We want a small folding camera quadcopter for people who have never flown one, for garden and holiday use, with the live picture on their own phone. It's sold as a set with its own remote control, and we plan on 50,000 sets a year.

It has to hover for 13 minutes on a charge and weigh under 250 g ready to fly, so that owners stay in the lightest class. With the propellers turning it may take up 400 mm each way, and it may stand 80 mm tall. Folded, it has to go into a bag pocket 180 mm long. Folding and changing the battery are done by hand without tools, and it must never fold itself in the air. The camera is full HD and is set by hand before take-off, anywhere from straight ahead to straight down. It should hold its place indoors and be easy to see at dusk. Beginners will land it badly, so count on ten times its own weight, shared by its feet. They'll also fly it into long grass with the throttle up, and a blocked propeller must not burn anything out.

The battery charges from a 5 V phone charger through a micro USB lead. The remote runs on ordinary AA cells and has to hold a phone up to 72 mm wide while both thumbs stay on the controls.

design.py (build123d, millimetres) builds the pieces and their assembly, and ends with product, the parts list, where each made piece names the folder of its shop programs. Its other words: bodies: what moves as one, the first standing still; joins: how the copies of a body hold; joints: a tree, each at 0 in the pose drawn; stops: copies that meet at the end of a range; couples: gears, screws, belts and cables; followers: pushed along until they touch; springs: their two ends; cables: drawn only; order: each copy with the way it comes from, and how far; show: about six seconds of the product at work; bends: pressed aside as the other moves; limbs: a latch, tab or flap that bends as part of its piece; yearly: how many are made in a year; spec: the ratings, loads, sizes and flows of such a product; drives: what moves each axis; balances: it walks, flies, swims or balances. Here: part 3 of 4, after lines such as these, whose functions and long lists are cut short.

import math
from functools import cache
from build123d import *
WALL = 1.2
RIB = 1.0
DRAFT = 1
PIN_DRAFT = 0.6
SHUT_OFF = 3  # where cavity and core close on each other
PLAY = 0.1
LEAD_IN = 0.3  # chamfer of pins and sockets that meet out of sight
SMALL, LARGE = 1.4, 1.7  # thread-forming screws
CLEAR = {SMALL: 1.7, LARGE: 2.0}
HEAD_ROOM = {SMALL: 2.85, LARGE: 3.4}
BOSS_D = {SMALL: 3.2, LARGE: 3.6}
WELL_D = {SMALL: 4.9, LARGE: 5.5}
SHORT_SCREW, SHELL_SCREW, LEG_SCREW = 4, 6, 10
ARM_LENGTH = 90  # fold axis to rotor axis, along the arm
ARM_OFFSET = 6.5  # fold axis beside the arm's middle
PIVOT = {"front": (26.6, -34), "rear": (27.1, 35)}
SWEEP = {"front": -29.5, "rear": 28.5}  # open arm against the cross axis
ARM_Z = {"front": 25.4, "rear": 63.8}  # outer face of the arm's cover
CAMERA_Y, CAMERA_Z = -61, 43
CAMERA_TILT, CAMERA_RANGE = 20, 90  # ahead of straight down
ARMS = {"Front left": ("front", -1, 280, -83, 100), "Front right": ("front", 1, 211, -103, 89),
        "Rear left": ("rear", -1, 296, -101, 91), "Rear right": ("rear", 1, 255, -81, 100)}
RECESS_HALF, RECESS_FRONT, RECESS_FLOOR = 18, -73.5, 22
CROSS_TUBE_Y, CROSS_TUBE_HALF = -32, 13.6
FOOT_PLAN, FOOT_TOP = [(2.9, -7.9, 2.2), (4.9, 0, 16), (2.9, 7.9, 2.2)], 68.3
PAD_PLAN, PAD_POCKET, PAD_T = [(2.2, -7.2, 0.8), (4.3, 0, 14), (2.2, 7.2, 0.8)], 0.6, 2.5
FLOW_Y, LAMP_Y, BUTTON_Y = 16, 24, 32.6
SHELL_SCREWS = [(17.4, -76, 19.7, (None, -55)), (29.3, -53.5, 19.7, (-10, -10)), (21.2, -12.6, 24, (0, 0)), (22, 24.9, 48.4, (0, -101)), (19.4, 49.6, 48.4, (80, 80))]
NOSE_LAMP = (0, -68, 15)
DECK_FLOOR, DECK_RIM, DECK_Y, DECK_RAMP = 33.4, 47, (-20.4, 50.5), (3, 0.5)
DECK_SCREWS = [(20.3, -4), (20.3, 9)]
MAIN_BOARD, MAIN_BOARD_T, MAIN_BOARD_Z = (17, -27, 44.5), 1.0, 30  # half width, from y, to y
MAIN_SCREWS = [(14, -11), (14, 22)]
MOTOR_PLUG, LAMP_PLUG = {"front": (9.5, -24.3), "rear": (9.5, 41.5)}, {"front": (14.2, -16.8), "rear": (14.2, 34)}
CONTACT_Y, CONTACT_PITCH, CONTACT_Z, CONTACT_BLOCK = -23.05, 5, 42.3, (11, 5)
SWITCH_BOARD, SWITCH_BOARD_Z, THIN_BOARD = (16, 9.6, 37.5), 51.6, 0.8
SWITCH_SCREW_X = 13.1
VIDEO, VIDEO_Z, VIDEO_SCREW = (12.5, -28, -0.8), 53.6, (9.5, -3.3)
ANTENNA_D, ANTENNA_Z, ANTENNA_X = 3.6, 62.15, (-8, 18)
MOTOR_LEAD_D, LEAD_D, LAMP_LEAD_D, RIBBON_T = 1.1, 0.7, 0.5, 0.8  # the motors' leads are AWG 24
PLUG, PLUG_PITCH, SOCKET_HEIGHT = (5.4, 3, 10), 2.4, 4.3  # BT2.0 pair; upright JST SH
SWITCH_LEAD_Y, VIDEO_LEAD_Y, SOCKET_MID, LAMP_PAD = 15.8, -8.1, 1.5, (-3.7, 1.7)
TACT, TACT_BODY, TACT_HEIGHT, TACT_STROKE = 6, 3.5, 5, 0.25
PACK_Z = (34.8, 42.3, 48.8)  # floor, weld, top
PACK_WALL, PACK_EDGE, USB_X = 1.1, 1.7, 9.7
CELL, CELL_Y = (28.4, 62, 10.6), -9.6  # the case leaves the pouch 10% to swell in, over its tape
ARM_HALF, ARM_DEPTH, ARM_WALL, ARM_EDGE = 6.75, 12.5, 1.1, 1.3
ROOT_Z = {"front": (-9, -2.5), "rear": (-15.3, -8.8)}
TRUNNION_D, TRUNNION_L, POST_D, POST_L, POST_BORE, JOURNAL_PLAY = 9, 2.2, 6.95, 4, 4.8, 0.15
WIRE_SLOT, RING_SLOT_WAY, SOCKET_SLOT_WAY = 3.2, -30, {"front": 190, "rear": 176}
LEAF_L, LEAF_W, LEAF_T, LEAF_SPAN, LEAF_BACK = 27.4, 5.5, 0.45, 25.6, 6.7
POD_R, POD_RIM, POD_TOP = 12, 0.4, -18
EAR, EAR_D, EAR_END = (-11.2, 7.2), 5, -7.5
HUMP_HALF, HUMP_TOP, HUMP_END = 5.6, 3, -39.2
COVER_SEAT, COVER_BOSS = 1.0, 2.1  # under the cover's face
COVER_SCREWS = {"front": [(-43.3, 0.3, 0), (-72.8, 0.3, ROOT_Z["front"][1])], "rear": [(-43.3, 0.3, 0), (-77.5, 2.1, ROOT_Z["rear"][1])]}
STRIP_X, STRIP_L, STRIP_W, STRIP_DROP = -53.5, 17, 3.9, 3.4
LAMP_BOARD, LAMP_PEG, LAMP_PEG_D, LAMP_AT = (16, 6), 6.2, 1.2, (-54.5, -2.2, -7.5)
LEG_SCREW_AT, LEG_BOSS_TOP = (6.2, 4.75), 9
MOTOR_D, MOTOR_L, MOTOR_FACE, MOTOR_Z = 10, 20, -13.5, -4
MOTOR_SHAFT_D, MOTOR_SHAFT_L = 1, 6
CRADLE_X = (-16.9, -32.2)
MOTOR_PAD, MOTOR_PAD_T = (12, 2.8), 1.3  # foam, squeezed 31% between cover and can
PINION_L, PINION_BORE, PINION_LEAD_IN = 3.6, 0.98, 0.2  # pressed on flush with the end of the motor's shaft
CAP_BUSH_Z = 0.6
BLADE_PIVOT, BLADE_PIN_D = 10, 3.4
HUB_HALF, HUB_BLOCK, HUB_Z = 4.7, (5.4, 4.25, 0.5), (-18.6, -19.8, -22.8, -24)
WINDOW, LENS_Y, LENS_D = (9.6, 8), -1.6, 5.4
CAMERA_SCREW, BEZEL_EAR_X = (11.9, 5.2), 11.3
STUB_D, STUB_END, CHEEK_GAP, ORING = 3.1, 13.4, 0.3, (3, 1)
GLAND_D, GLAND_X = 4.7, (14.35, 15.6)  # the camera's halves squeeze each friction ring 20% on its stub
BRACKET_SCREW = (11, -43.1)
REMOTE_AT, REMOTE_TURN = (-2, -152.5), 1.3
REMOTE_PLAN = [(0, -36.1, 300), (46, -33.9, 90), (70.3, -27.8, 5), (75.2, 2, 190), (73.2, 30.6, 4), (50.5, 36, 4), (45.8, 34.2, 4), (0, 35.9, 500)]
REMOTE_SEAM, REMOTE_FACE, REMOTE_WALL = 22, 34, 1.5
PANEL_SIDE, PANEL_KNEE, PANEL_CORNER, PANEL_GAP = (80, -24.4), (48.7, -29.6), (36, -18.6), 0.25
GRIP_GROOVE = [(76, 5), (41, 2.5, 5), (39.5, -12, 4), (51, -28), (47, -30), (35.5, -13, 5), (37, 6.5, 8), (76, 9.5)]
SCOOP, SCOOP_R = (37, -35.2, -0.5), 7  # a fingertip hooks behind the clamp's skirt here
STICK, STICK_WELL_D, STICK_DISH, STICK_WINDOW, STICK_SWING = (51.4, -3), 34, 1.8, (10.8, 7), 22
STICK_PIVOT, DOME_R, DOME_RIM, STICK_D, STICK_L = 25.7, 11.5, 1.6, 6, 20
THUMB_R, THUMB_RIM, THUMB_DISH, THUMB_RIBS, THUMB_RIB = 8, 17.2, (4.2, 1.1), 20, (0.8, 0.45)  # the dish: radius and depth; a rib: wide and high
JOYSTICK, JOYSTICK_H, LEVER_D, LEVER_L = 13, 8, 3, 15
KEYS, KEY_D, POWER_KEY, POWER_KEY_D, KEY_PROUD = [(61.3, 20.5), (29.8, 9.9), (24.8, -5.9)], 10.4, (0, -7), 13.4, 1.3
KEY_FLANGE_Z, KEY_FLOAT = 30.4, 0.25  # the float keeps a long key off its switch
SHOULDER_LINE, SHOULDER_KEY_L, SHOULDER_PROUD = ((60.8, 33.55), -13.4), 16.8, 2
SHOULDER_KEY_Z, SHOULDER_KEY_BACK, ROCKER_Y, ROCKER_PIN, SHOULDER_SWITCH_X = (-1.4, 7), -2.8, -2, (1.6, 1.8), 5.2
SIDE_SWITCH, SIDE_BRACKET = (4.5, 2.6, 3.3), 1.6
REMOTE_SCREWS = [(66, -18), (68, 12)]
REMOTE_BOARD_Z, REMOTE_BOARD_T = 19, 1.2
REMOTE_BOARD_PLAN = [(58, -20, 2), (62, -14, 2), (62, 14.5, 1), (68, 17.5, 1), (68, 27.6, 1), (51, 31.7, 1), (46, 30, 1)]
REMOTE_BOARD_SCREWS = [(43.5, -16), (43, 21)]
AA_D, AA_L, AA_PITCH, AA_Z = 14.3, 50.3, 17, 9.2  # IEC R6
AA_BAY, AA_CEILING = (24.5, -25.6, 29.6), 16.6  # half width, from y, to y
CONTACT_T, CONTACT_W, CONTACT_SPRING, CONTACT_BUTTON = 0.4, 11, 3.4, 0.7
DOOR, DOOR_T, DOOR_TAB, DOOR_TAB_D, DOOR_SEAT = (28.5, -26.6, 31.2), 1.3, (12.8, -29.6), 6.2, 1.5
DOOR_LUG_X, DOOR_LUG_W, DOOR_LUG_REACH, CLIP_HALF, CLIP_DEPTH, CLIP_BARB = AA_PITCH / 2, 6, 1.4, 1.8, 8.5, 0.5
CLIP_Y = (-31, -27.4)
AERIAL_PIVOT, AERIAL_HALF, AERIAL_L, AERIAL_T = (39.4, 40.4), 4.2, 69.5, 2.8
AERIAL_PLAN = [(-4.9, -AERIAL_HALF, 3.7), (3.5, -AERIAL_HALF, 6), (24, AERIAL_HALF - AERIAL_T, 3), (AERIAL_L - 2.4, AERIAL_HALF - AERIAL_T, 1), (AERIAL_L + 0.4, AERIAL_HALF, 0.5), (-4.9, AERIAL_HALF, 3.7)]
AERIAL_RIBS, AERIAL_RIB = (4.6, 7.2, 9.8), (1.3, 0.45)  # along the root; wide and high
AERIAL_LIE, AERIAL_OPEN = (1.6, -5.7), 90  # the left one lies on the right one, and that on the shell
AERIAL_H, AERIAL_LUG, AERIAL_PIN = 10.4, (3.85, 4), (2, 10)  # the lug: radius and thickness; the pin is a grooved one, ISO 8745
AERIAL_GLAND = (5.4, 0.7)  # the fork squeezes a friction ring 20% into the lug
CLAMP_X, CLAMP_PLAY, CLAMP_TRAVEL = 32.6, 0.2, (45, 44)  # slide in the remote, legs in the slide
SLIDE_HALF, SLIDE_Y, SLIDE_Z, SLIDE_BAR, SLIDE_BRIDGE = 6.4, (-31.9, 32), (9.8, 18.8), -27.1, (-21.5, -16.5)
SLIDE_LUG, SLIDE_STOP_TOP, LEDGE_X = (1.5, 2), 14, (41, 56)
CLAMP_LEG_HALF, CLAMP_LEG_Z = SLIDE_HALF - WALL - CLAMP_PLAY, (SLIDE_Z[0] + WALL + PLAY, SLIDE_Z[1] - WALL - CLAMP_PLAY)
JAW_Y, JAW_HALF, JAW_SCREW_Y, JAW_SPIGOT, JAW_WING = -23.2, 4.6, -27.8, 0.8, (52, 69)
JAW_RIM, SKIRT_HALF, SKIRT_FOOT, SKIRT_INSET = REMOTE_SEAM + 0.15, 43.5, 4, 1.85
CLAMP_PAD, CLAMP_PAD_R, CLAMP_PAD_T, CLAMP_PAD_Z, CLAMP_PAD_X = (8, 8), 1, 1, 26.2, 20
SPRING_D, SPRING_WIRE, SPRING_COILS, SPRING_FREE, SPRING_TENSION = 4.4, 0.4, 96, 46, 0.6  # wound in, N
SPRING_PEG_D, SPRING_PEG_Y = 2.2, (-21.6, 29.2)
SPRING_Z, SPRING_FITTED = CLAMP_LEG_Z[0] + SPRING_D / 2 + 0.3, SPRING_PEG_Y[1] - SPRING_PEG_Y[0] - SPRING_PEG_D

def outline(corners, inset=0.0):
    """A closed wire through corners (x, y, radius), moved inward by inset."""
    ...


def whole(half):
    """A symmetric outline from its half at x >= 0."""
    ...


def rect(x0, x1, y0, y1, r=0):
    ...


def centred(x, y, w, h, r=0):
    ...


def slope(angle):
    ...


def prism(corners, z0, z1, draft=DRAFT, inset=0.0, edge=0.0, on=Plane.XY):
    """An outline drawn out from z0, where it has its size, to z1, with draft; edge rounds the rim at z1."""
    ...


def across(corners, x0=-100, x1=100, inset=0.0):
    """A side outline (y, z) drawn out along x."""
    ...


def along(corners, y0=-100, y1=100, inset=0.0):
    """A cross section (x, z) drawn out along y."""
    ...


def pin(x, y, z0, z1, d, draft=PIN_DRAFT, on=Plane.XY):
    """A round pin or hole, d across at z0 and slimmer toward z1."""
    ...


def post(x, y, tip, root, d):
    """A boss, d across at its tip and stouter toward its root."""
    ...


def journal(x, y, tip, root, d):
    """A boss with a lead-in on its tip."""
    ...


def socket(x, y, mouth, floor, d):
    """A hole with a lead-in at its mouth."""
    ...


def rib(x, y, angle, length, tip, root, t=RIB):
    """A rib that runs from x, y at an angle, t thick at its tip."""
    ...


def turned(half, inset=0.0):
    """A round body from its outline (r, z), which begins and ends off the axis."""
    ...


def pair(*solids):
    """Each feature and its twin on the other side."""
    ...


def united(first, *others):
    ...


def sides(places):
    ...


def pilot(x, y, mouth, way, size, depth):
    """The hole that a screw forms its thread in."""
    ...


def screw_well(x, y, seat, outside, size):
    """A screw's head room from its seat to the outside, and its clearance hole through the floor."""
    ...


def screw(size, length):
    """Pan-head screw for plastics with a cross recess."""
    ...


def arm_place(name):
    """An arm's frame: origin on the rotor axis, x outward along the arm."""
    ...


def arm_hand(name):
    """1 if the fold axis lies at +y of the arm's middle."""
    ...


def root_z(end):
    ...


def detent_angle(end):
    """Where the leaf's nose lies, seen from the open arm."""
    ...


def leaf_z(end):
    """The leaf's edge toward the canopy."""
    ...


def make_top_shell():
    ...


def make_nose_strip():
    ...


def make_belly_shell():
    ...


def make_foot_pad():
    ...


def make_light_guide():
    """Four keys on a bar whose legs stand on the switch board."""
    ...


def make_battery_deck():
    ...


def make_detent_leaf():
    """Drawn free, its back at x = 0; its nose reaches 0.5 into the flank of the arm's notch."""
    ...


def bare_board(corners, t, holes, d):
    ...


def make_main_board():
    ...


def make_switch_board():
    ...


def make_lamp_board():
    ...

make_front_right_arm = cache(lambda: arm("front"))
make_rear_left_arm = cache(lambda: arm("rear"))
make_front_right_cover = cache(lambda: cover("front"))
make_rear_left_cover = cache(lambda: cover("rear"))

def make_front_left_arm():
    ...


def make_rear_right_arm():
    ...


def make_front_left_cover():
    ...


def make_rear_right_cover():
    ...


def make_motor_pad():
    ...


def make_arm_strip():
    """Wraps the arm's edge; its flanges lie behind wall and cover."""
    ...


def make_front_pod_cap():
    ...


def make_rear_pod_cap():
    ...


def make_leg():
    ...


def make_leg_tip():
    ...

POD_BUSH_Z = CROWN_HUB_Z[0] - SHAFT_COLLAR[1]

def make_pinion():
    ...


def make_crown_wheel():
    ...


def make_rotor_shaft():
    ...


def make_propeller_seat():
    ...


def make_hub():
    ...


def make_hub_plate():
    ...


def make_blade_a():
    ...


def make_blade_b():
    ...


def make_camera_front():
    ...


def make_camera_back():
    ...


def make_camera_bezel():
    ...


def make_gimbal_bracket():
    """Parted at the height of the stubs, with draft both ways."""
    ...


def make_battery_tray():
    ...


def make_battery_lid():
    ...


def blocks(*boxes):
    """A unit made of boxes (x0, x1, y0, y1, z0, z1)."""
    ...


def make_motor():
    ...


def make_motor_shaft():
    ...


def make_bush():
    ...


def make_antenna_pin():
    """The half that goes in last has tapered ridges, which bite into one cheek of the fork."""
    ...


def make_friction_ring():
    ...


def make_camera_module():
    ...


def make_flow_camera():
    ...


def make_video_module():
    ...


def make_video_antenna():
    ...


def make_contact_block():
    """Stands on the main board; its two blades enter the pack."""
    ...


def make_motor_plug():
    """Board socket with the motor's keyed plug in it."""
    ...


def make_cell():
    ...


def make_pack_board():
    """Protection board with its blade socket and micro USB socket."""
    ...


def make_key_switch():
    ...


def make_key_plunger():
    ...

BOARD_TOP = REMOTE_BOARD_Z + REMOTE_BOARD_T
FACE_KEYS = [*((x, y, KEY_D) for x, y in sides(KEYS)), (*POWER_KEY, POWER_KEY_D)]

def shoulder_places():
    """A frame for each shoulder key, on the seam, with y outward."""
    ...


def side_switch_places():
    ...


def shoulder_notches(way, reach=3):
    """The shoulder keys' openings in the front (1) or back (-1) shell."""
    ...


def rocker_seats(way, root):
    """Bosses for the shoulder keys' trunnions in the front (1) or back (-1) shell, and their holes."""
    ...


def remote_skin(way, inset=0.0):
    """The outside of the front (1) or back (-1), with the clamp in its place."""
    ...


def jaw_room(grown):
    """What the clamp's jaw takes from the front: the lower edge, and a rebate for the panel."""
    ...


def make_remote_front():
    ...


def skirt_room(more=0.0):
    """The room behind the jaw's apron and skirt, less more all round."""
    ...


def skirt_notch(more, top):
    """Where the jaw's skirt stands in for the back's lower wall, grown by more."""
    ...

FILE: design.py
def make_phone_clamp():
    """The jaw: the remote's lower panel with its apron and skirt. Behind them a post for each leg carries a pad."""
    rim, seat, (solid, tip) = JAW_RIM, CLAMP_LEG_Z[1], JAW_WING
    post_parts = [prism(rect(CLAMP_X - JAW_HALF, CLAMP_X + JAW_HALF, JAW_Y - WALL, JAW_Y), seat, REMOTE_FACE - 1, -PIN_DRAFT), rib(CLAMP_X, JAW_Y - 0.5, -90, 9.9, seat, REMOTE_FACE - 1, WALL),
                  journal(CLAMP_X, JAW_SCREW_Y, seat - JAW_SPIGOT, REMOTE_FACE - 1, BOSS_D[LARGE])]
    with BuildPart() as part:
        add(remote_skin(1) & jaw_room(-PANEL_GAP) & prism(centred(0, 0, 2 * tip, 90), rim, REMOTE_FACE + 1, -DRAFT))
        add(prism(whole(REMOTE_PLAN), rim, SKIRT_FOOT - 1, 2, 0.01) & skirt_notch(0, rim))
        add(skirt_room() & prism(centred(0, 0, 2 * solid, 90), 0, REMOTE_FACE), mode=Mode.SUBTRACT)
        add(pair(*(feature & (remote_skin(1, 0.7) + skirt_room(-0.7)) for feature in post_parts)))
        add(pair(pilot(CLAMP_X, JAW_SCREW_Y, seat - JAW_SPIGOT, 1, LARGE, 8)), mode=Mode.SUBTRACT)
    return part.part


def leg_channel(inset):
    """A clamp leg's outside; with inset, the room in it, which runs out through its leaning end."""
    (front, back), (foot, top) = SLIDE_Y, CLAMP_LEG_Z
    channel = prism(rect(-CLAMP_LEG_HALF, CLAMP_LEG_HALF, front, back + 5, 2), foot, top - inset, PIN_DRAFT, inset, edge=1.6 - inset)
    return channel & prism(rect(-10, 10, front - 5, back), foot, top + 1, SHUT_OFF)


def make_clamp_leg():
    """A channel, open below, that houses a spring; the tooth on its back stops on the slide's bridge."""
    (foot, top), half = CLAMP_LEG_Z, CLAMP_LEG_HALF
    tooth, seat = SLIDE_BRIDGE[1] + CLAMP_TRAVEL[1], top - JAW_SPIGOT - WALL
    with BuildPart() as part:
        add(leg_channel(0))
        add(leg_channel(WALL), mode=Mode.SUBTRACT)
        add([prism(rect(1.8 - half, half - 1.8, tooth, tooth + 1.6), top - 0.2, SLIDE_Z[1] - CLAMP_PLAY, 0), pin(0, JAW_SCREW_Y, top - 0.5, seat, WELL_D[LARGE], 0), pin(0, SPRING_PEG_Y[0], top - 0.5, foot, SPRING_PEG_D, 0)])
        add([socket(0, JAW_SCREW_Y, top, top - JAW_SPIGOT, BOSS_D[LARGE] + 2 * PLAY), pin(0, JAW_SCREW_Y, top, seat, CLEAR[LARGE], 0)], mode=Mode.SUBTRACT)
    return part.part


def bridge_window():
    """The core reaches the underside of the slide's bridge through the floor."""
    (front, back), half = SLIDE_BRIDGE, SLIDE_HALF - WALL + PLAY
    rows = [(SLIDE_Z[1] - WALL, 0, 0), (SLIDE_Z[0] - 1, PLAY, 0.5)]
    return Solid.make_loft([Pos(CLAMP_X, 0, z) * outline(rect(-half - wider, half + wider, front - longer, back + longer)) for z, wider, longer in rows], ruled=True)


def make_clamp_slide():
    """Two troughs on a cross bar. A bridge holds each leg down, and a lug stops each trough in the remote."""
    (front, back), (foot, top), (out, long) = SLIDE_Y, SLIDE_Z, SLIDE_LUG
    inner, outer = CLAMP_X - SLIDE_HALF, CLAMP_X + SLIDE_HALF
    trough = prism(rect(inner, outer, front - 3, back), foot, top, PIN_DRAFT) & skirt_room()  # the jaw's skirt lands on its end
    room = prism(rect(inner + WALL, outer - WALL, front - 4, back + 1), top + 1, foot + WALL, PIN_DRAFT, -(top + 1 - foot - WALL) * slope(PIN_DRAFT), edge=WALL / 3)
    with BuildPart() as part:
        add(pair(trough - room, prism(rect(inner + 0.5, outer - 0.5, *SLIDE_BRIDGE), top - WALL, top, 0), prism(rect(outer - 0.5, outer + out, back - long, back - 0.1), foot, SLIDE_STOP_TOP)))
        add([prism(rect(-inner - 0.5, inner + 0.5, front - 3, SLIDE_BAR), foot, foot + WALL, 0) & skirt_room(2 * CLAMP_PLAY), prism(rect(-inner - 0.6, inner + 0.6, SLIDE_BAR - 1.4, SLIDE_BAR), foot, top, PIN_DRAFT)])
        add(pair(bridge_window(), pin(CLAMP_X, JAW_SCREW_Y, foot, foot + WALL, HEAD_ROOM[LARGE] + 0.6, 0), prism(centred(CLAMP_X, back, SPRING_PEG_D + 1.2, 2 * (back - SPRING_PEG_Y[1]) + SPRING_PEG_D + 1.2, 1), foot, foot + WALL, 0)), mode=Mode.SUBTRACT)
    return part.part


def make_clamp_pad():
    with BuildPart() as part:
        with BuildSketch():
            RectangleRounded(*CLAMP_PAD, CLAMP_PAD_R)
        extrude(amount=CLAMP_PAD_T)
    return part.part


def make_clamp_spring():
    with BuildPart() as part:
        add(pin(0, 0, 0, SPRING_FITTED, SPRING_D, 0))
        Hole(SPRING_D / 2 - SPRING_WIRE)
    return part.part


def clamp_guides():
    """In the back: a runner under the slide's trough, a fence whose end stops its lug, and the spring's peg."""
    front, back = SLIDE_Y
    stop, fence, peg = back - SLIDE_LUG[1] - CLAMP_TRAVEL[0], CLAMP_X + SLIDE_HALF + CLAMP_PLAY + WALL / 2 + 0.1, SPRING_PEG_Y[1]
    return [rib(CLAMP_X + 3.4, front - 2, 90, back - front + 5, SLIDE_Z[0] - PLAY, 0), rib(fence, stop, -90, stop - front + 2, SLIDE_STOP_TOP, 0, WALL),
            post(CLAMP_X, peg, CLAMP_LEG_Z[1] - WALL - 0.3, 0, SPRING_PEG_D - 0.05), rib(CLAMP_X, peg, 90, 5, CLAMP_LEG_Z[0], 0),
            rib(fence, stop - 1.2, 0, REMOTE_BOARD_SCREWS[0][0] - fence, SLIDE_STOP_TOP - 0.5, 0, 2)]


def door_plan():
    return rect(-DOOR[0], DOOR[0], *DOOR[1:], 1)


def door_shape(z0, z1, inset):
    """The door with the tabs for its screw and its clip."""
    return united(prism(door_plan(), z0, z1, 0, inset), *pair(prism(centred(DOOR_TAB[0], DOOR_TAB[1] + 2, DOOR_TAB_D, DOOR_TAB_D + 4, DOOR_TAB_D / 2 - 0.1), z0, z1, 0, inset)))

@cache
def remote_back_body(inset=0.0):
    bay = prism(rect(-AA_BAY[0], AA_BAY[0], *AA_BAY[1:], 0.9), -1, AA_CEILING + inset * 0.8, PIN_DRAFT, -inset * 0.9 - (AA_CEILING + 1) * slope(PIN_DRAFT), edge=0.7 + inset * 0.8)
    ledge = prism(rect(-DOOR[0], DOOR[0], -40 if inset else DOOR[1], 40 if inset else DOOR[2], 1), DOOR_T + inset * 0.8, -1, 0, -inset) if inset else door_shape(-1, DOOR_T, -0.15)
    return remote_skin(-1, inset).cut(bay, ledge, *pair(Pos(*SCOOP) * Solid.make_sphere(SCOOP_R + inset)))


def contact_places():
    """Bridge, bridge, plus and minus contact: middle x and the end of the bay."""
    return [(-AA_PITCH / 2, AA_BAY[1]), (AA_PITCH / 2, AA_BAY[2]), (AA_PITCH, AA_BAY[1]), (-AA_PITCH, AA_BAY[2])]


def aerial_lug():
    """It lies in the antenna's fork. Its outer corner is square: the fork's web lands on that when the antenna stands out."""
    (x, y), (r, t), (gland, deep) = AERIAL_PIVOT, AERIAL_LUG, AERIAL_GLAND
    plan = [(x - r + 0.8, 33.6), (x + r - 0.6, 33.6), (x + r, y - 2, 3), (x + r, y + r, 1.6), (x - r - 0.15, y + r, r - 0.6), (x - r + 0.3, y - 2.6, 3)]
    return prism(plan, REMOTE_SEAM, REMOTE_SEAM - t, PIN_DRAFT).cut(pin(x, y, REMOTE_SEAM, REMOTE_SEAM - deep, gland, 0), pin(x, y, REMOTE_SEAM, REMOTE_SEAM - t, AERIAL_PIN[0] + 1.5 * PLAY, 0))


def door_lug_slot():
    return prism(rect(DOOR_LUG_X - DOOR_LUG_W / 2 - 0.3, DOOR_LUG_X + DOOR_LUG_W / 2 + 0.3, AA_BAY[2] - 0.5, DOOR[2] + DOOR_LUG_REACH + 0.4), DOOR_T - PLAY, DOOR_T + 1.6, 0)


def make_remote_back():
    tab_x, tab_y = DOOR_TAB
    seats, bores = rocker_seats(-1, 0)
    with BuildPart() as part:
        add([remote_back_body(), *pair(aerial_lug())])
        add(remote_back_body(REMOTE_WALL), mode=Mode.SUBTRACT)
        add(pair(prism(GRIP_GROOVE, 0.3, -1, -30)), mode=Mode.SUBTRACT)
        # screw wells, board posts and the door's boss
        inside = [post(x, y, REMOTE_SEAM - 0.2, 0, WELL_D[LARGE]) + rib(x, y, 0, 7, REMOTE_SEAM - 0.5, 0, 2) for x, y in REMOTE_SCREWS] + [post(x, y, REMOTE_BOARD_Z, 0, BOSS_D[SMALL]) for x, y in REMOTE_BOARD_SCREWS]
        add(united(*pair(*inside, *clamp_guides()), *seats, post(tab_x, tab_y, DOOR_SEAT + 6.6, 0, BOSS_D[LARGE] + 0.6), pin(tab_x, tab_y, DOOR_SEAT + 2.2, 0, WELL_D[LARGE] + 2.2, 0)) & remote_back_body(REMOTE_WALL / 2))
        add([pin(x, y, REMOTE_BOARD_Z, AA_CEILING + 0.5, 2.5, 0) for x, y in ((-14, 2), (14, 2), (0, -14))])
        # cell dividers and the lips that hold the contacts
        add(pair(rib(AA_PITCH / 2, AA_BAY[1] + 6, 90, AA_BAY[2] - AA_BAY[1] - 12, AA_Z - 3, AA_CEILING + 0.3, 2.1)))
        for k, (x, y) in enumerate(contact_places()):
            way, half = math.copysign(1, -y), (CONTACT_W + AA_PITCH * (k < 2)) / 2
            for side in (-1, 1):
                edge = x + side * half
                add(prism(rect(*sorted((edge - side * 0.7, edge + side * 2.2)), *sorted((y - way * 0.4, y + way * 1.4))), AA_Z - 3, AA_CEILING + 0.3, -PIN_DRAFT) - prism(centred(x, y + way * (CONTACT_T - 1) / 2, 2 * half - 0.08, CONTACT_T + 1), 0, AA_Z + CONTACT_W / 2, 0) & prism(rect(-AA_BAY[0] - 0.5, AA_BAY[0] + 0.5, -40, 40), 0, 20, 0))
        add([hole for x, y in sides(REMOTE_SCREWS) for hole in screw_well(x, y, REMOTE_SEAM - 0.2 - WALL, -0.1, LARGE)], mode=Mode.SUBTRACT)
        add([*(pilot(x, y, REMOTE_BOARD_Z, -1, SMALL, 5) for x, y in sides(REMOTE_BOARD_SCREWS)), *bores, pilot(tab_x, tab_y, DOOR_T, 1, LARGE, 8), pin(tab_x, tab_y, 0, DOOR_SEAT + 1, WELL_D[LARGE] + 0.2, 0)], mode=Mode.SUBTRACT)
        add([*(prism(centred(x, y + math.copysign(0.6, -y), 3, 1.2), AA_CEILING - 1, AA_CEILING + 2, 0) for x, y in contact_places()[2:]), *shoulder_notches(-1), skirt_notch(CLAMP_PLAY, REMOTE_SEAM + 1) - skirt_room(2 * CLAMP_PLAY)], mode=Mode.SUBTRACT)
        add([prism(centred(-tab_x, sum(CLIP_Y) / 2, 2 * CLIP_HALF + 0.8, CLIP_Y[1] - CLIP_Y[0] + 2 * PLAY), 0, 4, 0), *pair(door_lug_slot())], mode=Mode.SUBTRACT)
    return part.part


CLIP_CATCH = DOOR_T + REMOTE_WALL * 0.8 + PLAY


def clip_width():
    return prism(centred(-DOOR_TAB[0], DOOR_TAB[1], 2 * CLIP_HALF, 12), 0, CLIP_DEPTH + 1, SHUT_OFF)


def make_battery_door():
    """Two lugs hook under the shell; a folded spring clip and a screw hold the other edge."""
    (tab_x, tab_y), (outer, inner), edge = DOOR_TAB, CLIP_Y, DOOR[1]
    barb = outer - PLAY - CLIP_BARB
    clip = [(edge + 0.5, 0), (edge + 0.5, DOOR_T), (inner, DOOR_T), (inner - 0.15, CLIP_DEPTH), (inner - 2.7, CLIP_DEPTH), (outer + 0.15, CLIP_CATCH + 1.8), (barb, CLIP_CATCH + 0.3), (barb, CLIP_CATCH),
            (outer, CLIP_CATCH), (outer, 0), (outer + 1.05, 0), (outer + 1.15, CLIP_CATCH + 1), (inner - 1.75, CLIP_DEPTH - 1.05), (inner - 1.2, CLIP_DEPTH - 1.05), (inner - 1.05, 0)]
    with BuildPart() as part:
        add(door_shape(0, DOOR_T, 0))
        add([prism(centred(x, 2, 1, 40), DOOR_T, AA_Z - AA_D / 2 - PLAY, 0) for x in (-AA_PITCH, 0, AA_PITCH)])
        add(pair(prism(rect(DOOR_LUG_X - DOOR_LUG_W / 2, DOOR_LUG_X + DOOR_LUG_W / 2, AA_BAY[2], DOOR[2] + DOOR_LUG_REACH), DOOR_T, DOOR_T + 1.1, 0)))
        add(prism(rect(-tab_x - 4, -tab_x + 4, edge - 8, edge), -1, DOOR_T, 0), mode=Mode.SUBTRACT)
        add(across(clip) & clip_width())
        add(pin(tab_x, tab_y, DOOR_T, DOOR_SEAT + 1, WELL_D[LARGE], 0))
        add(screw_well(tab_x, tab_y, DOOR_SEAT, -0.1, LARGE), mode=Mode.SUBTRACT)
    return part.part


def key(d):
    foot, top = KEY_FLANGE_Z - 1, REMOTE_FACE + KEY_PROUD
    with BuildPart() as part:
        add([turned([(d / 2, foot), (d / 2 - 0.12, top - 0.3, 1), (d / 4, top, 6)]), pin(0, 0, foot, KEY_FLANGE_Z, d + 2, 0)])
        add(pin(0, 0, foot, top - WALL - 0.2, d - 2 * WALL, DRAFT), mode=Mode.SUBTRACT)
        add(post(0, 0, BOARD_TOP + TACT_HEIGHT, top - 0.6, 2.2))
    return part.part


def make_key():
    return key(KEY_D)


def make_power_key():
    return key(POWER_KEY_D)


def make_shoulder_key():
    """One long rocker that stops on the switch it closes."""
    (low, high), (d, long), half = SHOULDER_KEY_Z, ROCKER_PIN, SHOULDER_KEY_L / 2
    face = rect(-half, half, low, high, 1.4)
    ribs = [WALL - half, -SHOULDER_SWITCH_X - RIB / 2, RIB / 2 - SHOULDER_SWITCH_X, SHOULDER_SWITCH_X - RIB / 2, SHOULDER_SWITCH_X + RIB / 2, half - WALL]
    with BuildPart() as part:
        add([prism(face, ROCKER_Y, SHOULDER_PROUD, edge=0.7), prism(face, ROCKER_Y, SHOULDER_KEY_BACK, 0)])
        add([prism(rect(x0, x1, low + WALL, high - WALL, 0.4), SHOULDER_KEY_BACK, SHOULDER_PROUD - WALL) for x0, x1 in zip(ribs[::2], ribs[1::2])], mode=Mode.SUBTRACT)
        add([pin(0, ROCKER_Y, way * 0.5 - y, -y - way * long, d, 0, on=Plane.XZ) for y, way in ((low, -1), (high, 1))])
    return part.part


def thumb_cap(more):
    """The stick's stem and its mushroom head; more brings the head's rim and shoulder out to the crests of the ribs."""
    stem, rim, (dish, _), high = STICK_D / 2, THUMB_R - THUMB_RIB[1] + more, THUMB_DISH, THUMB_RIB[1]
    return turned([(stem, 5), (stem, THUMB_RIM - 1.6, 1.5), (rim - 0.02, THUMB_RIM - 0.7, 0.5), (rim, THUMB_RIM), (rim - 0.08, THUMB_RIM + 1.3 + more, 1.4), (dish, STICK_L - high + more, 0.8)])


def make_stick():
    """Dome, stem and ribbed thumb cap about the joystick's pivot."""
    (dish, deep), (wide, high) = THUMB_DISH, THUMB_RIB
    ball, top = (dish ** 2 + deep ** 2) / (2 * deep), STICK_L - high
    dome = lambda inset: Solid.make_sphere(DOME_R - inset) & pin(0, 0, DOME_RIM - inset, DOME_R + 1, 3 * DOME_R, 0)
    thumb_rib = thumb_cap(high) & prism(rect(dish + 0.2, THUMB_R + 1, -wide / 2, wide / 2), THUMB_RIM, STICK_L + 1, 2)
    with BuildPart() as part:
        add([dome(0), thumb_cap(0)])
        add([Rot(0, 0, k * 360 / THUMB_RIBS) * thumb_rib for k in range(THUMB_RIBS)])
        add(Pos(0, 0, top - deep + ball) * Rot(90, 0, 0) * Solid.make_sphere(ball), mode=Mode.SUBTRACT)
        add(dome(1.1) & pin(0, 0, 0, DOME_R - 2, 30, 0), mode=Mode.SUBTRACT)
        # the bore is pressed on the lever, and the dome is also captive under its window
        add([pin(0, 0, DOME_R - 2.5, LEVER_L, LEVER_D - 0.05, 0), pin(0, 0, LEVER_L, top - deep - 1.3, LEVER_D - 0.7)], mode=Mode.SUBTRACT)
    return part.part


def aerial_hollows():
    """The fork's slot and the pocket in the root, both open toward the shell."""
    (r, t), inward = AERIAL_LUG, Plane.XZ.offset(-AERIAL_HALF)
    slot = prism(rect(-9, r + 0.05, -t / 2 - 0.05, t / 2 + 0.05, 0.3), 0, 20, -PIN_DRAFT, on=inward)
    return [slot, prism(rect(r + 1.6, 19, 1.6 - AERIAL_H / 2, AERIAL_H / 2 - 1.6, 0.7), 1.5, 20, -PIN_DRAFT, on=inward)]


def make_remote_antenna():
    """A flat blade on a round, ribbed fork; origin on the pivot, at half its height. Turned over, it serves the other side."""
    half, (wide, high) = AERIAL_H / 2, AERIAL_RIB
    ridges = [along([(x - wide / 2, half - 0.5), (x + wide / 2, half - 0.5), (x + wide / 2 - 0.2, half + high, 0.3), (x - wide / 2 + 0.2, half + high, 0.3)]) & prism(AERIAL_PLAN, half - 0.6, half + 1, 0, 0.5) for x in AERIAL_RIBS]
    with BuildPart() as part:
        add([prism(AERIAL_PLAN, 0, half, edge=0.4), *ridges])
        mirror(about=Plane.XY)
        add([*aerial_hollows(), pin(0, 0, -half, half, AERIAL_PIN[0] - 0.03, 0), *(pin(0, 0, way * half, way * (half - LEAD_IN), AERIAL_PIN[0] + 2 * LEAD_IN, 45) for way in (-1, 1))], mode=Mode.SUBTRACT)
    return part.part


def make_remote_board():
    return bare_board(whole(REMOTE_BOARD_PLAN), REMOTE_BOARD_T, sides(REMOTE_BOARD_SCREWS), CLEAR[SMALL])


def make_joystick():
    """Two potentiometers and centring springs in a frame; origin at the pivot."""
    foot = BOARD_TOP - STICK_PIVOT
    with BuildPart() as part:
        add(prism(centred(0, 0, JOYSTICK, JOYSTICK, 1.5), foot, foot + JOYSTICK_H, 0))
        add([Solid.make_sphere(3.55), pin(0, 0, 0, 4, LEVER_D / math.cos(math.radians(STICK_SWING + 10)) + 0.1, -STICK_SWING - 10)], mode=Mode.SUBTRACT)
    return part.part


def make_joystick_lever():
    with BuildPart() as part:
        Sphere(3.5)
        add(pin(0, 0, 0, LEVER_L, LEVER_D, 0))
    return part.part


def make_side_switch():
    """In its frame behind a shoulder key."""
    w, deep, high = SIDE_SWITCH
    face, foot = SHOULDER_KEY_BACK - 1, BOARD_TOP - REMOTE_SEAM
    with BuildPart() as part:
        add(blocks((-w / 2, w / 2, face - deep, face, foot, foot + high), (-w / 2, w / 2, face - deep - SIDE_BRACKET, face - deep, foot, foot + high - 1)))
        add(blocks((-1.05, 1.05, face - 1.2 - TACT_STROKE, face, -0.85, 0.85)), mode=Mode.SUBTRACT)
    return part.part


def make_side_plunger():
    return blocks((-1, 1, SHOULDER_KEY_BACK - 2.2, SHOULDER_KEY_BACK, -0.8, 0.8))


def make_aa_cell():
    with BuildPart() as part:
        add(pin(0, 0, 0, AA_L - 1.2, AA_D, 0))
        chamfer(part.edges().filter_by(GeomType.CIRCLE), 0.45)
        add(pin(0, 0, AA_L - 1.2, AA_L, 5.1, 0))
    return part.part


def cell_contact(spring_x, button_x, tag):
    """A plate at y = 0 with a conical spring for a cell's minus, a button for its plus, or both."""
    places = [x for x in (spring_x, button_x) if x is not None]
    with BuildPart() as part:
        add(prism(rect(min(places) - CONTACT_W / 2, max(places) + CONTACT_W / 2, 0, CONTACT_T), AA_Z - CONTACT_W / 2, AA_Z + CONTACT_W / 2, 0))
        if tag:
            add(prism(rect(-1.2, 1.2, 0, CONTACT_T), AA_Z, REMOTE_BOARD_Z - 0.3, 0))
        if button_x is not None:
            add(pin(button_x, AA_Z, -CONTACT_T, -CONTACT_T - CONTACT_BUTTON, 5, 30, on=Plane.XZ))
        if spring_x is not None:
            add(pin(spring_x, AA_Z, -CONTACT_T, -CONTACT_T - CONTACT_SPRING, 8, 25, on=Plane.XZ) - pin(spring_x, AA_Z, -CONTACT_T, -CONTACT_T - CONTACT_SPRING, 7.2, 25, on=Plane.XZ))
    return part.part


def make_bridge_contact():
    return cell_contact(AA_PITCH / 2, -AA_PITCH / 2, False)


def make_plus_contact():
    return cell_contact(None, 0, True)


def make_minus_contact():
    return cell_contact(0, None, True)


# ================================================================ places
FLIP = Rot(180, 0, 0)
REMOTE = Location((*REMOTE_AT, 0), (0, 0, REMOTE_TURN))
CAMERA = Location((0, CAMERA_Y, CAMERA_Z), (CAMERA_TILT, 0, 0))
ARM = {name: arm_place(name) for name in ARMS}
FRONT, REAR = ([ARM[name] for name in ARMS if ARMS[name][0] == end] for end in ("front", "rear"))
ROTOR = {name: Location(ARM[name].position, (0, 0, ARMS[name][2])) for name in ARMS}
BLADE = {name: [ROTOR[name] * Rot(0, 0, 180 * k) * Location((BLADE_PIVOT, 0, sum(HUB_Z[1:3]) / 2), (0, 0, ARMS[name][3 + k])) for k in (0, 1)] for name in ARMS}
TYPE_A, TYPE_B = ("Front left", "Rear right"), ("Front right", "Rear left")
MOTOR = [place * Location((MOTOR_FACE, 0, MOTOR_Z), (0, 90, 0)) for place in ARM.values()]
# each antenna's z is the axis that it opens about
AERIAL = [REMOTE * Location((side * AERIAL_PIVOT[0], AERIAL_PIVOT[1], REMOTE_SEAM - AERIAL_LUG[1] / 2), (0, 90 + 90 * side, lie)) for side, lie in zip((-1, 1), AERIAL_LIE)]
STICKS = [REMOTE * Pos(x, y, STICK_PIVOT) for x, y in sides([STICK])]
SWITCHES = [Pos(0, BUTTON_Y, SWITCH_BOARD_Z + THIN_BOARD), *(REMOTE * Pos(x, y, BOARD_TOP) for x, y, _ in FACE_KEYS)]
SHOULDERS, SIDE_SWITCHES = ([REMOTE * place for place in places] for places in (shoulder_places(), side_switch_places()))
CLAMP_ARMS = [REMOTE * Pos(side * CLAMP_X, 0) for side in (-1, 1)]
CLAMP_SPRINGS = [place * Location((0, SPRING_PEG_Y[1] - SPRING_PEG_D / 2, SPRING_Z), (90, 0, 0)) for place in CLAMP_ARMS]
CLAMP_PADS = [*(place * Location((0, JAW_Y + (CLAMP_PAD_Z - CLAMP_LEG_Z[1]) * slope(PIN_DRAFT), CLAMP_PAD_Z), (-90 - PIN_DRAFT, 0, 0)) for place in CLAMP_ARMS),
              *(REMOTE * Location((side * CLAMP_PAD_X, PANEL_KNEE[1] - 0.2 + (CLAMP_PAD_Z - REMOTE_SEAM + 2) * slope(DRAFT), CLAMP_PAD_Z), (90 - DRAFT, 0, 0)) for side in (-1, 1))]
CONTACTS = [REMOTE * Pos(x, y) * turn for (x, y), turn in zip(contact_places(), (Pos(), Pos(0, 0, 2 * AA_Z) * FLIP, Pos(), Rot(0, 0, 180)))]


def leaf_place(name):
    end = ARMS[name][0]
    turn = arm_hand(name) * (detent_angle(end) - 180)
    return ARM[name] * Location((-ARM_LENGTH, arm_hand(name) * ARM_OFFSET, leaf_z(end) + LEAF_W / 2 - ARM_Z[end]), (0, 0, turn)) * Pos(-LEAF_BACK, 0)


def cell_place(k):
    """The outer cells have their plus toward the near edge."""
    start = AA_BAY[2] - CONTACT_T - CONTACT_SPRING if k != 1 else AA_BAY[1] + CONTACT_T + CONTACT_SPRING
    return REMOTE * Location(((k - 1) * AA_PITCH, start, AA_Z), (90 if k != 1 else -90, 0, 0))


if __name__ == "__main__":
    small, large, long, aerial_pin = screw(SMALL, SHORT_SCREW), screw(LARGE, SHELL_SCREW), screw(SMALL, LEG_SCREW), make_antenna_pin()
    clamp_leg, clamp_pad, clamp_spring = make_clamp_leg(), make_clamp_pad(), make_clamp_spring()
    pad, leaf, lamp, strip, bush, friction = make_foot_pad(), make_detent_leaf(), make_lamp_board(), make_arm_strip(), make_bush(), make_friction_ring()
    front_cap, rear_cap, leg, leg_tip, motor_pad = make_front_pod_cap(), make_rear_pod_cap(), make_leg(), make_leg_tip(), make_motor_pad()
    motor, motor_shaft, pinion, wheel, shaft, seat = make_motor(), make_motor_shaft(), make_pinion(), make_crown_wheel(), make_rotor_shaft(), make_propeller_seat()
    hub, hub_plate, blade_a, blade_b, plug = make_hub(), make_hub_plate(), make_blade_a(), make_blade_b(), make_motor_plug()
    switch, plunger, side_switch, side_plunger, face_key, shoulder_key = make_key_switch(), make_key_plunger(), make_side_switch(), make_side_plunger(), make_key(), make_shoulder_key()
    joystick, lever, stick, aerial, aa_cell, bridge = make_joystick(), make_joystick_lever(), make_stick(), make_remote_antenna(), make_aa_cell(), make_bridge_contact()
    assembly = Compound(children=[
        Pos() * make_belly_shell(),  # Belly shell-1
        Pos() * make_top_shell(),  # Top shell-1
        Pos() * make_nose_strip(),  # Nose strip-1
        Pos() * make_light_guide(),  # Light guide-1
        Pos() * make_battery_deck(),  # Battery deck-1
        *[Pos(x, y, FOOT_TOP - PAD_POCKET) * pad for x, y in sides([PIVOT["rear"]])],  # Foot pad
        *[leaf_place(name) * leaf for name in ARMS],  # Detent leaf
        *[Pos(x, y, meet + WALL) * large for x, y, meet, _ in sides(SHELL_SCREWS)],  # Shell screw
        *[Pos(x, y, DECK_RIM - WALL) * FLIP * small for x, y in sides(DECK_SCREWS)],  # Deck screw
        Location((0, 0, MAIN_BOARD_Z), (0, 180, 0)) * make_main_board(),  # Main board-1
        Pos(0, CONTACT_Y, MAIN_BOARD_Z) * make_contact_block(),  # Contact block-1
        *[Pos(side * MOTOR_PLUG[end][0], MOTOR_PLUG[end][1], MAIN_BOARD_Z - MAIN_BOARD_T) * FLIP * plug for end, side, *_ in ARMS.values()],  # Motor plug
        *[Pos(x, y, MAIN_BOARD_Z - MAIN_BOARD_T) * FLIP * small for x, y in sides(MAIN_SCREWS)],  # Main board screw
        Pos(0, 0, SWITCH_BOARD_Z) * make_switch_board(),  # Switch board-1
        Pos(0, FLOW_Y, SWITCH_BOARD_Z + THIN_BOARD) * make_flow_camera(),  # Flow camera-1
        *[Pos(x, y, SWITCH_BOARD_Z) * FLIP * small for x, y in sides([(SWITCH_SCREW_X, LAMP_Y)])],  # Switch board screw
        Pos(0, 0, VIDEO_Z) * make_video_module(),  # Video module-1
        Pos(0, CROSS_TUBE_Y, ANTENNA_Z) * make_video_antenna(),  # Video antenna-1
        *[Pos(x, y, VIDEO_Z) * FLIP * small for x, y in sides([VIDEO_SCREW])],  # Video screw
        Pos() * make_gimbal_bracket(),  # Gimbal bracket-1
        *[Pos(x, y, RECESS_FLOOR - WALL) * FLIP * small for x, y in sides([BRACKET_SCREW])],  # Bracket screw
        *[Location((side * sum(GLAND_X) / 2, CAMERA_Y, CAMERA_Z), (0, 90, 0)) * friction for side in (-1, 1)],  # Friction ring
        CAMERA * make_camera_front(),  # Camera front-1
        CAMERA * make_camera_back(),  # Camera back-1
        CAMERA * make_camera_bezel(),  # Camera bezel-1
        CAMERA * Pos(0, LENS_Y) * make_camera_module(),  # Camera module-1
        *[CAMERA * Pos(x, y, -WALL) * FLIP * large for x, y in sides([CAMERA_SCREW])],  # Camera screw
        Pos() * make_battery_tray(),  # Battery tray-1
        Pos() * make_battery_lid(),  # Battery lid-1
        Pos(0, CELL_Y, PACK_Z[0] + PACK_WALL) * make_cell(),  # Battery cell-1
        Pos() * make_pack_board(),  # Protection board-1
        ARM["Front left"] * make_front_left_arm(),  # Front left arm-1
        ARM["Front right"] * make_front_right_arm(),  # Front right arm-1
        ARM["Rear left"] * make_rear_left_arm(),  # Rear left arm-1
        ARM["Rear right"] * make_rear_right_arm(),  # Rear right arm-1
        ARM["Front left"] * make_front_left_cover(),  # Front left cover-1
        ARM["Front right"] * make_front_right_cover(),  # Front right cover-1
        ARM["Rear left"] * make_rear_left_cover(),  # Rear left cover-1
        ARM["Rear right"] * make_rear_right_cover(),  # Rear right cover-1
        *[ARM[name] * Pos(x, arm_hand(name) * y, z - COVER_SEAT) * small for name in ARMS for x, y, z in COVER_SCREWS[ARMS[name][0]]],  # Cover screw
        *[ARM[name] * Location((STRIP_X, 0, 0), (0, 0, 180 * (arm_hand(name) < 0))) * strip for name in ARMS],  # Arm strip
        *[ARM[name] * Pos(LAMP_AT[0], arm_hand(name) * LAMP_AT[1], LAMP_AT[2]) * lamp for name in ARMS],  # Lamp board
        Pos(*NOSE_LAMP) * lamp,  # Lamp board-5
        *[place * front_cap for place in FRONT],  # Front pod cap
        *[place * rear_cap for place in REAR],  # Rear pod cap
        *[place * Pos(EAR[0], y, POD_RIM + 1.1) * small for place in ARM.values() for y in (-EAR[1], EAR[1])],  # Cap screw
        *[place * leg for place in FRONT],  # Leg
        *[place * leg_tip for place in FRONT],  # Leg tip
        *[place * Pos(LEG_SCREW_AT[0], y, LEG_BOSS_TOP - 1.3) * long for place in FRONT for y in (-LEG_SCREW_AT[1], LEG_SCREW_AT[1])],  # Leg screw
        *[place * Pos(sum(CRADLE_X) / 2, 0, HUMP_TOP - ARM_WALL - MOTOR_PAD_T) * motor_pad for place in ARM.values()],  # Motor pad
        *[place * motor for place in MOTOR],  # Motor
        *[place * motor_shaft for place in MOTOR],  # Motor shaft
        *[place * Pos(0, 0, MOTOR_SHAFT_L - PINION_L) * pinion for place in MOTOR],  # Pinion
        *[place * wheel for place in ARM.values()],  # Crown wheel
        *[place * shaft for place in ARM.values()],  # Rotor shaft
        *[place * Pos(0, 0, POD_BUSH_Z) * FLIP * bush for place in ARM.values()],  # Pod bush
        *[place * Pos(0, 0, CAP_BUSH_Z) * bush for place in ARM.values()],  # Cap bush
        *[place * seat for place in ROTOR.values()],  # Propeller seat
        *[place * hub for place in ROTOR.values()],  # Propeller hub
        *[place * hub_plate for place in ROTOR.values()],  # Hub plate
        *[place * Pos(0, 0, HUB_Z[3]) * FLIP * large for place in ROTOR.values()],  # Hub screw
        *[place * Pos(x, 0, HUB_Z[3]) * FLIP * small for place in ROTOR.values() for x in (BLADE_PIVOT, -BLADE_PIVOT)],  # Pivot screw
        *[place * blade_a for name in TYPE_A for place in BLADE[name]],  # Propeller blade A
        *[place * blade_b for name in TYPE_B for place in BLADE[name]],  # Propeller blade B
        REMOTE * make_remote_back(),  # Remote back-1
        REMOTE * make_remote_front(),  # Remote front-1
        REMOTE * make_battery_door(),  # Battery door-1
        REMOTE * Pos(0, 0, REMOTE_BOARD_Z) * make_remote_board(),  # Remote board-1
        *[REMOTE * Pos(x, y, REMOTE_SEAM - 0.2 - WALL) * FLIP * large for x, y in sides(REMOTE_SCREWS)],  # Remote screw
        *[REMOTE * Pos(x, y, BOARD_TOP) * small for x, y in sides(REMOTE_BOARD_SCREWS)],  # Remote board screw
        REMOTE * Pos(*DOOR_TAB, DOOR_SEAT) * FLIP * large,  # Door screw-1
        *[place * switch for place in SWITCHES],  # Key switch
        *[place * plunger for place in SWITCHES],  # Key plunger
        *[REMOTE * Pos(x, y) * face_key for x, y in sides(KEYS)],  # Key
        REMOTE * Pos(*POWER_KEY) * make_power_key(),  # Power key-1
        *[place * side_switch for place in SIDE_SWITCHES],  # Side switch
        *[place * side_plunger for place in SIDE_SWITCHES],  # Side plunger
        *[place * Plane.XZ.location * Rot(0, 180, 0) * shoulder_key for place in SHOULDERS],  # Shoulder key
        *[place * joystick for place in STICKS],  # Joystick
        *[place * lever for place in STICKS],  # Joystick lever
        *[place * stick for place in STICKS],  # Stick
        *[place * aerial for place in AERIAL],  # Remote antenna
        *[REMOTE * Pos(x, y, REMOTE_SEAM + 0.05 - AERIAL_GLAND[1] / 2) * friction for x, y in sides([AERIAL_PIVOT])],  # Antenna ring
        *[REMOTE * Pos(x, y, REMOTE_SEAM - (AERIAL_LUG[1] + AERIAL_PIN[1]) / 2) * aerial_pin for x, y in sides([AERIAL_PIVOT])],  # Antenna pin
        REMOTE * make_phone_clamp(),  # Phone clamp-1
        REMOTE * make_clamp_slide(),  # Clamp slide-1
        *[place * clamp_leg for place in CLAMP_ARMS],  # Clamp leg
        *[place * Pos(0, JAW_SCREW_Y, CLAMP_LEG_Z[1] - JAW_SPIGOT - WALL) * FLIP * large for place in CLAMP_ARMS],  # Clamp screw
        *[place * clamp_spring for place in CLAMP_SPRINGS],  # Clamp spring
        *[place * clamp_pad for place in CLAMP_PADS],  # Clamp pad
        *[cell_place(k) * aa_cell for k in range(3)],  # Remote cell
        *[place * bridge for place in CONTACTS[:2]],  # Bridge contact
        CONTACTS[2] * make_plus_contact(),  # Plus contact-1
        CONTACTS[3] * make_minus_contact(),  # Minus contact-1
    ])


# ================================================================ product
GREY, BLACK, FROSTED, STEEL = "#c4c2b8 plastic", "#1b1b1b plastic", "#dcd8e0 plastic", "zinc steel"

MADE = {"Belly shell": ("ABS", GREY), "Top shell": ("ABS", GREY), "Nose strip": ("PC", FROSTED), "Light guide": ("PC", FROSTED), "Battery deck": ("ABS", GREY),
        "Foot pad": ("rubber", "black rubber"), "Motor pad": ("foam", "black foam"), "Detent leaf": ("stainless spring steel 301", "stainless steel"), "Gimbal bracket": ("ABS", GREY),
        "Camera front": ("ABS", GREY), "Camera back": ("ABS", GREY), "Camera bezel": ("ABS", GREY), "Battery tray": ("ABS", GREY), "Battery lid": ("ABS", GREY),
        **{f"{name} {part}": ("ABS", GREY) for name in ARMS for part in ("arm", "cover")},
        "Arm strip": ("PC", FROSTED), "Front pod cap": ("ABS", GREY), "Rear pod cap": ("ABS", GREY), "Leg": ("ABS", GREY), "Leg tip": ("rubber", "black rubber"),
        "Pinion": ("brass C360", "brass"), "Crown wheel": ("acetal (POM)", "white plastic"), "Rotor shaft": ("stainless steel 304", "stainless steel"), "Propeller seat": ("acetal (POM)", BLACK),
        "Propeller hub": ("ABS", BLACK), "Hub plate": ("ABS", BLACK), "Propeller blade A": ("PP", BLACK), "Propeller blade B": ("PP", BLACK),
        **{name: ("ABS", BLACK) for name in ("Remote back", "Remote front", "Battery door", "Key", "Power key", "Shoulder key", "Stick", "Remote antenna", "Phone clamp", "Clamp slide", "Clamp leg")},
        "Clamp pad": ("rubber", "black rubber"), "Clamp spring": ("spring steel", "steel"),
        **{name: ("FR4", "green") for name in ("Main board", "Switch board", "Lamp board")}, "Remote board": ("FR4", "black")}
SCREWS = {f"TAPPING {SMALL}x{SHORT_SCREW}": ("Deck screw", "Main board screw", "Switch board screw", "Video screw", "Bracket screw", "Cover screw", "Cap screw", "Pivot screw", "Remote board screw"),
          f"TAPPING {LARGE}x{SHELL_SCREW}": ("Shell screw", "Camera screw", "Hub screw", "Remote screw", "Door screw", "Clamp screw"), f"TAPPING {SMALL}x{LEG_SCREW}": ("Leg screw",)}
MOTOR_NAME, BUSH_NAME = "coreless brushed DC motor 1020, 3.7 V 10 W, 0.25 ohm, 55000 rpm unloaded", "sintered bronze flanged bush 2 x 4 x 3"
KEY_NAME, SIDE_NAME, STICK_NAME = "tactile switch 6 x 6 x 5, 1.6 N, sprung", "side-push tactile switch 4.5 x 3.3 with bracket legs, 1.6 N, sprung", "two-axis joystick unit 13 x 13 with four frame legs, 10 k potentiometers, self-centring"
BOUGHT = {"Motor": (MOTOR_NAME, "nickel", "steel", 7.45), "Motor shaft": (MOTOR_NAME, "steel", "steel", 0.15), "Pod bush": (BUSH_NAME, "bronze", "sintered bronze", 0.2), "Cap bush": (BUSH_NAME, "bronze", "sintered bronze", 0.2),
          "Battery cell": ("lithium polymer battery cell 3.7 V 1.8 Ah", "aluminium", "aluminium", 37),
          "Protection board": ("1S protection board 15 A with thermistor, charger, micro USB socket and blade socket", "green plastic", "FR4", 2),
          "Contact block": ("two-blade battery connector 15 A", "black plastic", "PA6", 1.2), "Motor plug": ("BT2.0 two-pole connector 9 A, board socket with keyed plug", "white plastic", "PA6", 0.4),
          "Camera module": ("camera module 1920 x 1080 with lens", "black plastic", "PC", 1), "Flow camera": ("optical-flow camera module 3.7 V with its own regulator, for 3 to 5 V", "black plastic", "PC", 0.5),
          "Video module": ("Wi-Fi video module 3.7 V 1 W", "blue plastic", "FR4", 3), "Video antenna": ("2.4 GHz sleeve antenna with coaxial lead", "black rubber", "PVC", 0.6),
          "Key switch": (KEY_NAME, "black plastic", "PA6", 0.2), "Key plunger": (KEY_NAME, "black plastic", "PA6", 0.04), "Side switch": (SIDE_NAME, "steel", "PA6", 0.1), "Side plunger": (SIDE_NAME, "black plastic", "PA6", 0.01),
          "Joystick": (STICK_NAME, "steel", "PA6", 3), "Joystick lever": (STICK_NAME, "black plastic", "PA6", 0.4),
          "Bridge contact": ("AA cell contact, spring 7 mm free and button", "nickel", "spring steel", 1), "Plus contact": ("AA cell contact, button with solder tag", "nickel", "spring steel", 0.4),
          "Minus contact": ("AA cell contact, spring 7 mm free, with solder tag", "nickel", "spring steel", 0.6),
          "Antenna pin": (f"grooved pin ISO 8745 {AERIAL_PIN[0]} x {AERIAL_PIN[1]}", "blackened steel", "steel", 0.25)}
pieces = {name: {"folder": name.lower().replace(" ", "_"), "material": material, "finish": finish} for name, (material, finish) in MADE.items()}
pieces |= {name: {"bought": size, "finish": "blackened steel" if name in ("Hub screw", "Pivot screw", "Clamp screw", "Remote screw", "Door screw") else STEEL} for size, names in SCREWS.items() for name in names}
pieces |= {name: dict(zip(("bought", "finish", "material", "grams"), unit)) for name, unit in BOUGHT.items()}
pieces |= {name: {"bought": f"ORING {ORING[0]}x{ORING[1]}"} for name in ("Friction ring", "Antenna ring")}
pieces |= {"Remote cell": {"bought": "CELL AA", "grams": 23}}
pieces["Detent leaf"]["flexible"] = True


def copies(name, *numbers):
    return [f"{name}-{n}" for n in numbers]


def first(name, count):
    return copies(name, *range(1, count + 1))


def point(place, *at):
    return [round(v, 3) for v in (place * Pos(*at)).position]


def heading(place, *way):
    return [round(v, 5) for v in (place * Pos(*way)).position - place.position]


def hinge(name, on, place, axis=(0, 0, 1), **words):
    return {"name": name, "type": "hinge", "on": on, "moves": name, "at": point(place), "axis": heading(place, *axis), **words}


def put(names, way=None, travel=30, **words):
    return {"put": [names] if isinstance(names, str) else names, **({"from": list(way), "travel": travel} if way else {}), **words}


def group(name, *steps):
    return {"group": name, "steps": list(steps)}


def cable(d, colour, *stops):
    """A lead through stops (body, point) or (body, point, direction)."""
    points = [Vector(stop[1]) for stop in stops]
    legs = [(b - a).normalized() for a, b in zip(points, points[1:])]
    ways = [Vector(stop[2]) if len(stop) > 2 else before + after for stop, before, after in zip(stops, legs[:1] + legs, legs + legs[-1:])]
    return {"d": d, "finish": f"{colour} plastic", "through": [[stop[0], [round(v, 2) for v in p], [round(v, 3) for v in way.normalized()]] for stop, p, way in zip(stops, points, ways)]}


UP, DOWN = (0, 0, 1), (0, 0, -1)
SPIN = {name: 1 if name in TYPE_A else -1 for name in ARMS}
bodies, joins, joints, stops, couples, bends, drives, cables, order = {"aircraft": ["Belly shell-1"]}, [], [], [], [], [], [], [], []


def stowed(name):
    """The rotor's turn that lets its folded blades trail the arm as it folds."""
    end, side, hub, one, other = ARMS[name]
    now, arm_way = hub + (one + other - 180) / 2, SWEEP[end] if side > 0 else 180 - SWEEP[end]
    return round((SPIN[name] * (arm_way - arm_hand(name) * 125 - now) + 180) % 360 - 180)


def plugged(x, y, height):
    """A lead's last stops, into an upright plug on the main board."""
    top = MAIN_BOARD_Z - MAIN_BOARD_T - height
    return [("aircraft", (x, y, top - 2), UP), ("aircraft", (x, y, top), UP)]


def arm_leads(name):
    """Motor pair and lamp pair, each with its plug on: through the ring's bore, then laid into its slot and along the channel."""
    end, side = ARMS[name][:2]
    body, top, front = f"{name.lower()} arm", ROOT_Z[end][0], end == "front"
    on_arm = lambda x, y, z: (body, point(ARM[name], x, arm_hand(name) * y, z))
    slot, under, lamp_top = Location((*PIVOT[end], 0), (0, 0, SOCKET_SLOT_WAY[end])), root_z(end)[0] - TRUNNION_L, LAMP_AT[2] + THIN_BOARD + LAMP_LEAD_D / 2
    for k, colour in enumerate((*(("red", "blue") if name in TYPE_A else ("white", "black")), "red", "black")):
        pole, lamp = 1 - 2 * (k % 2), k // 2
        d = (MOTOR_LEAD_D, LAMP_LEAD_D)[lamp]
        aside, row = pole * d / 2, 0.85 * lamp  # they lie two by two
        if lamp:
            run = [on_arm(LAMP_AT[0] + LAMP_PAD[0], LAMP_AT[1] + pole * LAMP_PAD[1], lamp_top), on_arm(-62, LAMP_AT[1] + pole * LAMP_PAD[1] + 0.6, lamp_top + 0.5)]
        else:
            run = [(*on_arm(MOTOR_FACE - MOTOR_L, 1.9 + pole, MOTOR_Z), heading(ARM[name], -1, 0, 0)), on_arm(-42, 3.6 + aside, -5.6), on_arm(-61, 3.4 + aside, -6.4)]
        lane = [(-70.5, 3.4, -6.1), (-78, 3.4, -6.2)] if front else [(-69.5, 3.8, -8.6), (-77.5, 5.1, -12.4), (-82, 4.6, -12.6)]
        run += [on_arm(x, y + aside, z + row) for x, y, z in (*lane, (-84.6, 3.6, top + 2.8), (-87, 4.9, top + 2.8))]
        run += [(*on_arm(-89.4 - row, 6.2 + aside, top), DOWN)]
        way_out = [(3.1, under - 1.2), (6, under - 2.9), (10, under - 2.9)] if front else [(2.9, under - 1.5), (5.2, under - 6), (5.9, 24), (8.5, 18), (12, 15.5)]
        for r, z in way_out:
            x, y, z = point(slot, r + row * (not front), arm_hand(name) * side * -aside, z + row * front)
            run.append(("aircraft", (side * x, y, z)))
        x, y = (MOTOR_PLUG, LAMP_PLUG)[lamp][end]
        yield cable(d, colour, *run, *(plugged(side * x, y + pole / 2, SOCKET_HEIGHT) if lamp else plugged(side * (x + pole * PLUG_PITCH / 2), y, PLUG[2])))
